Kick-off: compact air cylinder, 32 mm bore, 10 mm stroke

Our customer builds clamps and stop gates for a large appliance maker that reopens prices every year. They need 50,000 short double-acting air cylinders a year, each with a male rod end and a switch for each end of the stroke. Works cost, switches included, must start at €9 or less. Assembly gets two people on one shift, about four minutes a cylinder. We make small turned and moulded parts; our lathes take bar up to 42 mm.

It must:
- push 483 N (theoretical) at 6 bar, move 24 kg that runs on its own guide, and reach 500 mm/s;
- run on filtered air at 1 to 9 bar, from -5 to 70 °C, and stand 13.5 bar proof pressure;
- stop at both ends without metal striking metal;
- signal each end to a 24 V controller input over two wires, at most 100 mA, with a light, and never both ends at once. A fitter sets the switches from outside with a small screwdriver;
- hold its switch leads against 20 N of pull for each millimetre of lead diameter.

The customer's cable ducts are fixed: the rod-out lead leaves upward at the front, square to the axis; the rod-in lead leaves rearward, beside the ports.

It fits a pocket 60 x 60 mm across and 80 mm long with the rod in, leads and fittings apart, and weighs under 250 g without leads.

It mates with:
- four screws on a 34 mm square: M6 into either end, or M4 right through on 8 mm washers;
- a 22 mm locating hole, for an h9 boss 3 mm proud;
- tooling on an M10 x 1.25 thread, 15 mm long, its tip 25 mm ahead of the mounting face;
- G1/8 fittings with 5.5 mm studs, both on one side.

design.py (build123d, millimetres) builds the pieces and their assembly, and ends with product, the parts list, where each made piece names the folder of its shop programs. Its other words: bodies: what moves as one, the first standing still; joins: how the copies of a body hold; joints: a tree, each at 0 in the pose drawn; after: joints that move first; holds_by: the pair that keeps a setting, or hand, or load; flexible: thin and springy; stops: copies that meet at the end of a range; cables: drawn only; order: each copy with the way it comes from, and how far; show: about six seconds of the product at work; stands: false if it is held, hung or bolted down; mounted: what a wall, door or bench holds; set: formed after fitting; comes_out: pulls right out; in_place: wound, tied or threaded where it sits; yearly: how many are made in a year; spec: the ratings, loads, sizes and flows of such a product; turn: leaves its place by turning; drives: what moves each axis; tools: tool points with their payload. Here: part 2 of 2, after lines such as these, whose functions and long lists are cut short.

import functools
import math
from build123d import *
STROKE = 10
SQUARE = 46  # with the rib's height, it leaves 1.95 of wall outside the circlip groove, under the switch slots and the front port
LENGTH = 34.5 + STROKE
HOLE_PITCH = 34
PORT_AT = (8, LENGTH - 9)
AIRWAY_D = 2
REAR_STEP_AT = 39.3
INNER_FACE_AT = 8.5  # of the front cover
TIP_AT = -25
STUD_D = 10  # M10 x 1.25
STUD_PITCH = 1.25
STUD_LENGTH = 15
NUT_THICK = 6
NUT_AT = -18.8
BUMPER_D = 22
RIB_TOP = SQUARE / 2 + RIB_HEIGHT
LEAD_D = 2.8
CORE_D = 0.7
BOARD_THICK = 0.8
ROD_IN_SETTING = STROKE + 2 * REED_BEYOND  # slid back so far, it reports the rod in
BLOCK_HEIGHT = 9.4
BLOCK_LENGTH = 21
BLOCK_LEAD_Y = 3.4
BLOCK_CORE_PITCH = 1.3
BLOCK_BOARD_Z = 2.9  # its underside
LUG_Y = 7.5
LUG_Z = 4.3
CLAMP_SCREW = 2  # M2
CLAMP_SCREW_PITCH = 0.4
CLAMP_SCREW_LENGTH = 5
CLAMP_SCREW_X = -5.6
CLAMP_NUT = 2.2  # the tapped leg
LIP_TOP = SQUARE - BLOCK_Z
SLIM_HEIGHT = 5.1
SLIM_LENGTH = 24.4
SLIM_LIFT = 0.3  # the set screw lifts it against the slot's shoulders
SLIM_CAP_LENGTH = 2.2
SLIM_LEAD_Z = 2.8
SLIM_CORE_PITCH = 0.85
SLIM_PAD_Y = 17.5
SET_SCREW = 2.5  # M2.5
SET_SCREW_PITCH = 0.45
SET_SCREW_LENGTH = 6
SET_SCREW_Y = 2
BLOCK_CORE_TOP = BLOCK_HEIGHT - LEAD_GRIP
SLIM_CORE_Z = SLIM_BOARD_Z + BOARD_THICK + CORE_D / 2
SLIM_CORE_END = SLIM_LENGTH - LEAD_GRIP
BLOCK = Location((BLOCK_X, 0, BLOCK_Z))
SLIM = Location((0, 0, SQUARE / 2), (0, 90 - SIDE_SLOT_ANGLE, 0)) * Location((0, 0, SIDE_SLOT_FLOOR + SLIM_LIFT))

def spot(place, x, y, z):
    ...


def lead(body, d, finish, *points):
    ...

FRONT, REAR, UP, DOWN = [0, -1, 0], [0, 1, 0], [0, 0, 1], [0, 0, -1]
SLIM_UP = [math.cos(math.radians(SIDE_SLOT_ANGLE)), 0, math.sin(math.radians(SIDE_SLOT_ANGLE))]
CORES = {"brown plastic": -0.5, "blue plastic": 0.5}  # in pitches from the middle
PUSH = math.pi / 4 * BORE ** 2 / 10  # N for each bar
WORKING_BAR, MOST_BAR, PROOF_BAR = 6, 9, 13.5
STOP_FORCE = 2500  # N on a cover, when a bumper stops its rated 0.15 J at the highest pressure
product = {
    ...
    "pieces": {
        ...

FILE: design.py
        "Magnet": {"bought": "bonded ferrite ring magnet 31.5 x 21 x 4, magnetised along", "material": "bonded ferrite", "finish": "dark brown plastic", "grams": 6.2},
        "Circlip": {"bought": "bore circlip 34 x 1.5 with small eyes, for the DIN 472 groove 35.7 x 1.6", "material": "spring steel", "finish": "blackened steel", "grams": 3.2, "flexible": True},
        "Jam nut": {"bought": "hexagon thin nut JIS B 1181 M10 x 1.25, 17 across flats, 6 thick", "material": "mild steel", "finish": "zinc steel", "grams": 8,
                    "threads": [{"male": False, "d": STUD_D, "pitch": STUD_PITCH, "from": [0, 0, 0], "to": [0, 0, NUT_THICK]}]},
        "Reed": {"bought": "reed contact 5 x 1.8, normally open, closes at 4 mT, opens at 2 mT, 200 V 0.35 A 5 W", "material": "glass", "finish": "clear", "grams": 0.04},
        "Block potting": {"bought": "clear epoxy potting resin, 0.4 ml", "material": "epoxy resin", "finish": "clear", "grams": 0.5},
        "Slim potting": {"bought": "clear epoxy potting resin, 0.1 ml", "material": "epoxy resin", "finish": "clear", "grams": 0.1},
        "Clamp screw": {"bought": f"ISO7045 M{CLAMP_SCREW}x{CLAMP_SCREW_LENGTH}", "finish": "stainless steel"},  # bought with a nylon locking patch
        "Set screw": {"bought": "slotted set screw with flat point ISO 4766 M2.5 x 6, with nylon locking patch", "material": "stainless steel", "finish": "stainless steel", "grams": 0.17,
                      "threads": [{"male": True, "d": SET_SCREW, "pitch": SET_SCREW_PITCH, "from": [0, 0, 0], "to": [0, 0, SET_SCREW_LENGTH]}]},
    },
    "bodies": {
        "barrel": ["Body-1"],
        "rod": ["Rod-1", "Magnet holder-1", "Magnet-1", "Piston-1", "Spigot O-ring-1", "Guide ring-1", "Piston seal-1", "Bumper-1", "Bumper-2"],
        "jam nut": ["Jam nut-1"],
        "block switch": ["Block housing-1", "Block cap-1", "Block board-1", "Reed-1", "Block potting-1", "Hook clamp-1"],
        "clamp screw": ["Clamp screw-1"],
        "slim switch": ["Slim housing-1", "Slim cap-1", "Slim board-1", "Reed-2", "Slim potting-1"],
        "set screw": ["Set screw-1"],
    },
    "joins": [
        ["Body-1", "Rear cover-1", "stake"],  # swaged all round
        ["Rod-1", "Piston-1", "stake"],  # riveted
        ["Rod bush-1", "Front cover-1", "press"],
        ["Bumper-1", "Magnet holder-1", "snap"],
        ["Bumper-2", "Piston-1", "snap"],
        ["Block housing-1", "Hook clamp-1", "stake"],  # with heat
        ["Reed-1", "Block board-1", "solder"],
        ["Reed-2", "Slim board-1", "solder"],
        *[[f"{switch} potting-1", f"{switch} {piece}-1", "glue"] for switch in ("Block", "Slim") for piece in ("housing", "board", "cap")],
        *[[f"{switch} cap-1", f"{switch} housing-1", "glue"] for switch in ("Block", "Slim")],
    ],
    "joints": [
        {"name": "stroke", "type": "turn-slide", "on": "barrel", "moves": "rod", "at": [0, 0, SQUARE / 2], "axis": FRONT, "range": {"slide": [0, STROKE], "turn": [-180, 180]}},
        # The nut runs from the thread's end to off the tip; it is tight only once it is jammed against the user's load.
        {"name": "nut", "type": "screw", "on": "rod", "moves": "jam nut", "at": [0, NUT_AT, SQUARE / 2], "axis": FRONT, "pitch": STUD_PITCH, "comes_out": True,
         "range": [round(360 * (NUT_AT + NUT_THICK - end) / STUD_PITCH) for end in (TIP_AT + STUD_LENGTH, TIP_AT)]},
        # Each switch is set anywhere along its slot, or drawn out at either end, with its screw half a turn loose; 0.1 N m clamps it.
        {"name": "block setting", "type": "slide", "on": "barrel", "moves": "block switch", "at": spot(BLOCK, 0, LUG_Y, 0), "axis": REAR, "range": [-BLOCK_LENGTH, LENGTH],
         "comes_out": True, "after": {"block clamp": 180}, "holds_by": ["Clamp screw-1", "Body-1"]},
        {"name": "block clamp", "type": "screw", "on": "block switch", "moves": "clamp screw", "at": spot(BLOCK, CLAMP_SCREW_X, LUG_Y, LUG_Z), "axis": UP,
         "pitch": CLAMP_SCREW_PITCH, "range": [0, round(360 * (LUG_Z + CLAMP_NUT - LIP_TOP) / CLAMP_SCREW_PITCH)], "comes_out": True},
        {"name": "slim setting", "type": "slide", "on": "barrel", "moves": "slim switch", "at": spot(SLIM, 0, SET_SCREW_Y, 0), "axis": REAR, "range": [-SLIM_LENGTH - SLIM_CAP_LENGTH, LENGTH],
         "comes_out": True, "after": {"slim clamp": 180}, "holds_by": ["Set screw-1", "Body-1"]},
        {"name": "slim clamp", "type": "screw", "on": "slim switch", "moves": "set screw", "at": spot(SLIM, 0, SET_SCREW_Y, 0), "axis": SLIM_UP,
         "pitch": SET_SCREW_PITCH, "range": [0, round(360 * (SLIM_HEIGHT + SLIM_LIFT) / SET_SCREW_PITCH)], "comes_out": True},
    ],
    "stops": [
        {"joint": "stroke.slide", "at": 0, "between": ["Bumper-2", "Rear cover-1"]},
        {"joint": "stroke.slide", "at": STROKE, "between": ["Bumper-1", "Front cover-1"]},
    ],
    # The ratings are the theoretical push; the pull is 14% less, and the seals take up to a tenth of either
    "drives": [{"joint": "stroke.slide", "by": ["Body-1", "Piston-1"], "rated": round(PUSH * WORKING_BAR), "peak": round(PUSH * MOST_BAR), "speed": 500, "brake": False}],
    # The payload runs on a guide of its own. Top speed and full load are separate limits: a bumper is rated for 0.15 J at up to 9 bar,
    # which is 1.1 kg at 500 mm/s, 5 kg at 240 or 24 kg at 110; the meter-out throttles set that, or the load has stops of its own.
    # At 9 bar such a stop squeezes a bumper by 0.64 of the 0.8 that it stands proud: 0.61 J with the air's work, of the 1.04 J that it holds at a compression modulus of 25 MPa.
    "tools": [{"on": "Rod-1", "at": [0, TIP_AT, SQUARE / 2], "payload_kg": 24}],
    # Air: 1 to 9 bar from an outside 5/2 valve, through the machine's own throttle fitting at each port; the rear port extends the rod, the front port retracts it.
    # Upstream, a soft-start valve tames the first stroke after venting, and a dump valve is the stop.
    # 24 V DC, 100 mA at most, from the controller's fused rail: each switch lies in series with one of its digital inputs, brown core to +24 V, blue core to the input.
    # The block switch has the upright lead, and reports the rod out where it stands. The slim switch has the lead along the side slot;
    # it is fitted flush with the front face, and on the machine it is slid back by ROD_IN_SETTING to report the rod in.
    # So set, a reed has 5 mT or a little more at its own end and 1 mT at the other: it closes in about the last 1 mm and opens about 3 mm from its end, and the two are never on together.
    "cables": [
        lead("block switch", LEAD_D, "light grey plastic", (spot(BLOCK, 0, BLOCK_LEAD_Y, BLOCK_CORE_TOP), UP), (spot(BLOCK, 0, BLOCK_LEAD_Y, BLOCK_HEIGHT + 2), UP),
             (spot(BLOCK, -1.5, BLOCK_LEAD_Y, 25), [-0.07, 0, 1]), (spot(BLOCK, -1.7, BLOCK_LEAD_Y, 42), UP)),
        *[lead("block switch", CORE_D, colour, *[(spot(BLOCK, k * BLOCK_CORE_PITCH, BLOCK_LEAD_Y, z), UP) for z in (BLOCK_BOARD_Z + BOARD_THICK / 2, BLOCK_CORE_TOP)]) for colour, k in CORES.items()],
        lead("slim switch", LEAD_D, "light grey plastic", (spot(SLIM, 0, SLIM_CORE_END, SLIM_LEAD_Z), REAR), (spot(SLIM, 0, LENGTH - 8, SLIM_LEAD_Z), REAR),
             ([24, 48, 30.8], [0.6, 1, -0.35]), ([34.5, 56, 27.2], [1, 0.5, -0.3])),
        *[lead("slim switch", CORE_D, colour, *[(spot(SLIM, k * SLIM_CORE_PITCH, y, z), REAR) for y, z in ((SLIM_PAD_Y, SLIM_CORE_Z), (SLIM_CORE_END, SLIM_CORE_Z - CORE_D / 2))])
          for colour, k in CORES.items()],
    ],
    # Bore, seals and rod are greased.
    "order": [
        {"put": ["Body-1"]},
        {"group": "rear end", "steps": [{"put": ["Rear cover-1"]}, {"put": ["Cover O-ring-1"], "from": FRONT, "travel": 6}]},
        {"put": ["@rear end"], "from": REAR, "travel": 10},
        {"group": "piston rod", "steps": [
            {"put": ["Rod-1"]},
            {"put": ["Magnet holder-1"], "from": REAR, "travel": 22},
            {"put": ["Magnet-1"], "from": REAR, "travel": 22},
            {"put": ["Spigot O-ring-1"], "from": REAR, "travel": 18},
            {"put": ["Piston-1"], "from": REAR, "travel": 18},
            {"put": ["Guide ring-1"], "from": REAR, "travel": 16},
            {"put": ["Piston seal-1"], "from": REAR, "travel": 12},
            {"put": ["Bumper-2"], "from": REAR, "travel": 6},
            {"put": ["Bumper-1"], "from": FRONT, "travel": 50}]},
        {"put": ["@piston rod"], "from": FRONT, "travel": 45},
        {"group": "front end", "steps": [
            {"put": ["Front cover-1"]},
            {"put": ["Rod bush-1"], "from": REAR, "travel": 10},
            {"put": ["Rod seal-1"], "from": FRONT, "travel": 8},
            {"put": ["Pilot O-ring-1"], "from": REAR, "travel": 6}]},
        {"put": ["@front end"], "from": FRONT, "travel": 38},
        {"put": ["Circlip-1"], "from": FRONT, "travel": 32},
        {"put": ["Jam nut-1"], "from": FRONT, "travel": 16},
        # With the board in the cap's slot, the lead goes down through the hood and its cores are soldered in. Cap, lead and board then go in as one,
        # and the cap is bonded over mouth and notch. The switch stands on its cap while the resin is poured through the hole in its back.
        {"group": "block circuit", "steps": [
            {"put": ["Block board-1"]},
            {"put": ["Reed-1"], "from": DOWN, "travel": 5},
            {"put": ["Block cap-1"], "from": FRONT, "travel": 10}]},
        {"group": "block switch", "steps": [
            {"put": ["Block housing-1"]},
            {"put": ["@block circuit"], "from": FRONT, "travel": 24},
            {"put": ["Block potting-1"], "in_place": "poured"},
            {"put": ["Hook clamp-1"], "from": DOWN, "travel": 9}]},
        {"put": ["@block switch"], "from": FRONT, "travel": 25},
        {"put": ["Clamp screw-1"], "from": UP, "travel": 10},
        # The lead is threaded through the cap and soldered to the board. The housing is filled mouth up, and the cap slides down the lead into the wet resin.
        {"group": "slim circuit", "steps": [{"put": ["Slim board-1"]}, {"put": ["Reed-2"], "from": [-v for v in SLIM_UP], "travel": 5}]},
        {"group": "slim switch", "steps": [
            {"put": ["Slim housing-1"]},
            {"put": ["@slim circuit"], "from": REAR, "travel": 22},
            {"put": ["Slim potting-1"], "in_place": "poured"},
            {"put": ["Slim cap-1"], "from": REAR, "travel": 8}]},
        {"put": ["@slim switch"], "from": REAR, "travel": 48},
        {"put": ["Set screw-1"], "from": SLIM_UP, "travel": 10},
    ],
    "show": [
        {"move": {"slim clamp": 180}, "seconds": 0.3},
        {"move": {"slim setting": ROD_IN_SETTING}, "seconds": 0.8},
        {"move": {"slim clamp": 0}, "seconds": 0.3},
        *[{"move": {"stroke.slide": at}, "seconds": seconds} for seconds in (1.3, 0.7, 0.4) for at in (STROKE, 0)],
    ],
    "stands": False,
    "mounted": ["Body-1"],
    "spec": {
        "size": [RIB_TOP + SQUARE / 2, LENGTH - TIP_AT, None],
        "grams": 242,  # an estimate: 239 g for the cylinder and 3 g for the two switches without their leads
        "volts": 24,
        "mates": [["Body-1", "G1/8"], ["Body-1", "M6"], ["Body-1", f"holes {HOLE_PITCH}"], ["Rod-1", "M10x1.25"]],
        "work": [{"drive": "stroke.slide", "by": "fluid", "out": "stroke.slide", "travel": STROKE, "newtons": 435, "rated": round(PUSH * WORKING_BAR)}],  # pushing; it pulls 373 N
        "loads": [{"in": "Body-1", "bar": PROOF_BAR}, {"joint": "stroke.slide", "newtons": round(PUSH * MOST_BAR)},
                  {"on": "Front cover-1", "newtons": STOP_FORCE, "way": FRONT, "at": [0, INNER_FACE_AT, SQUARE / 2]},
                  {"on": "Rear cover-1", "newtons": STOP_FORCE, "way": REAR, "at": [0, REAR_STEP_AT, SQUARE / 2]}],
        "flows": [
            {"of": "air", "bar": MOST_BAR, "in": [RIB_TOP - 2, PORT_AT[1], SQUARE / 2], "out": [0, REAR_STEP_AT - STROKE / 2, SQUARE / 2], "open": {"stroke.slide": STROKE}, "bore": AIRWAY_D},
            {"of": "air", "bar": MOST_BAR, "in": [RIB_TOP - 2, PORT_AT[0], SQUARE / 2], "out": [-BUMPER_D / 2, INNER_FACE_AT + STROKE / 2, SQUARE / 2], "open": {"stroke.slide": 0}, "bore": AIRWAY_D},
        ],
    },
}
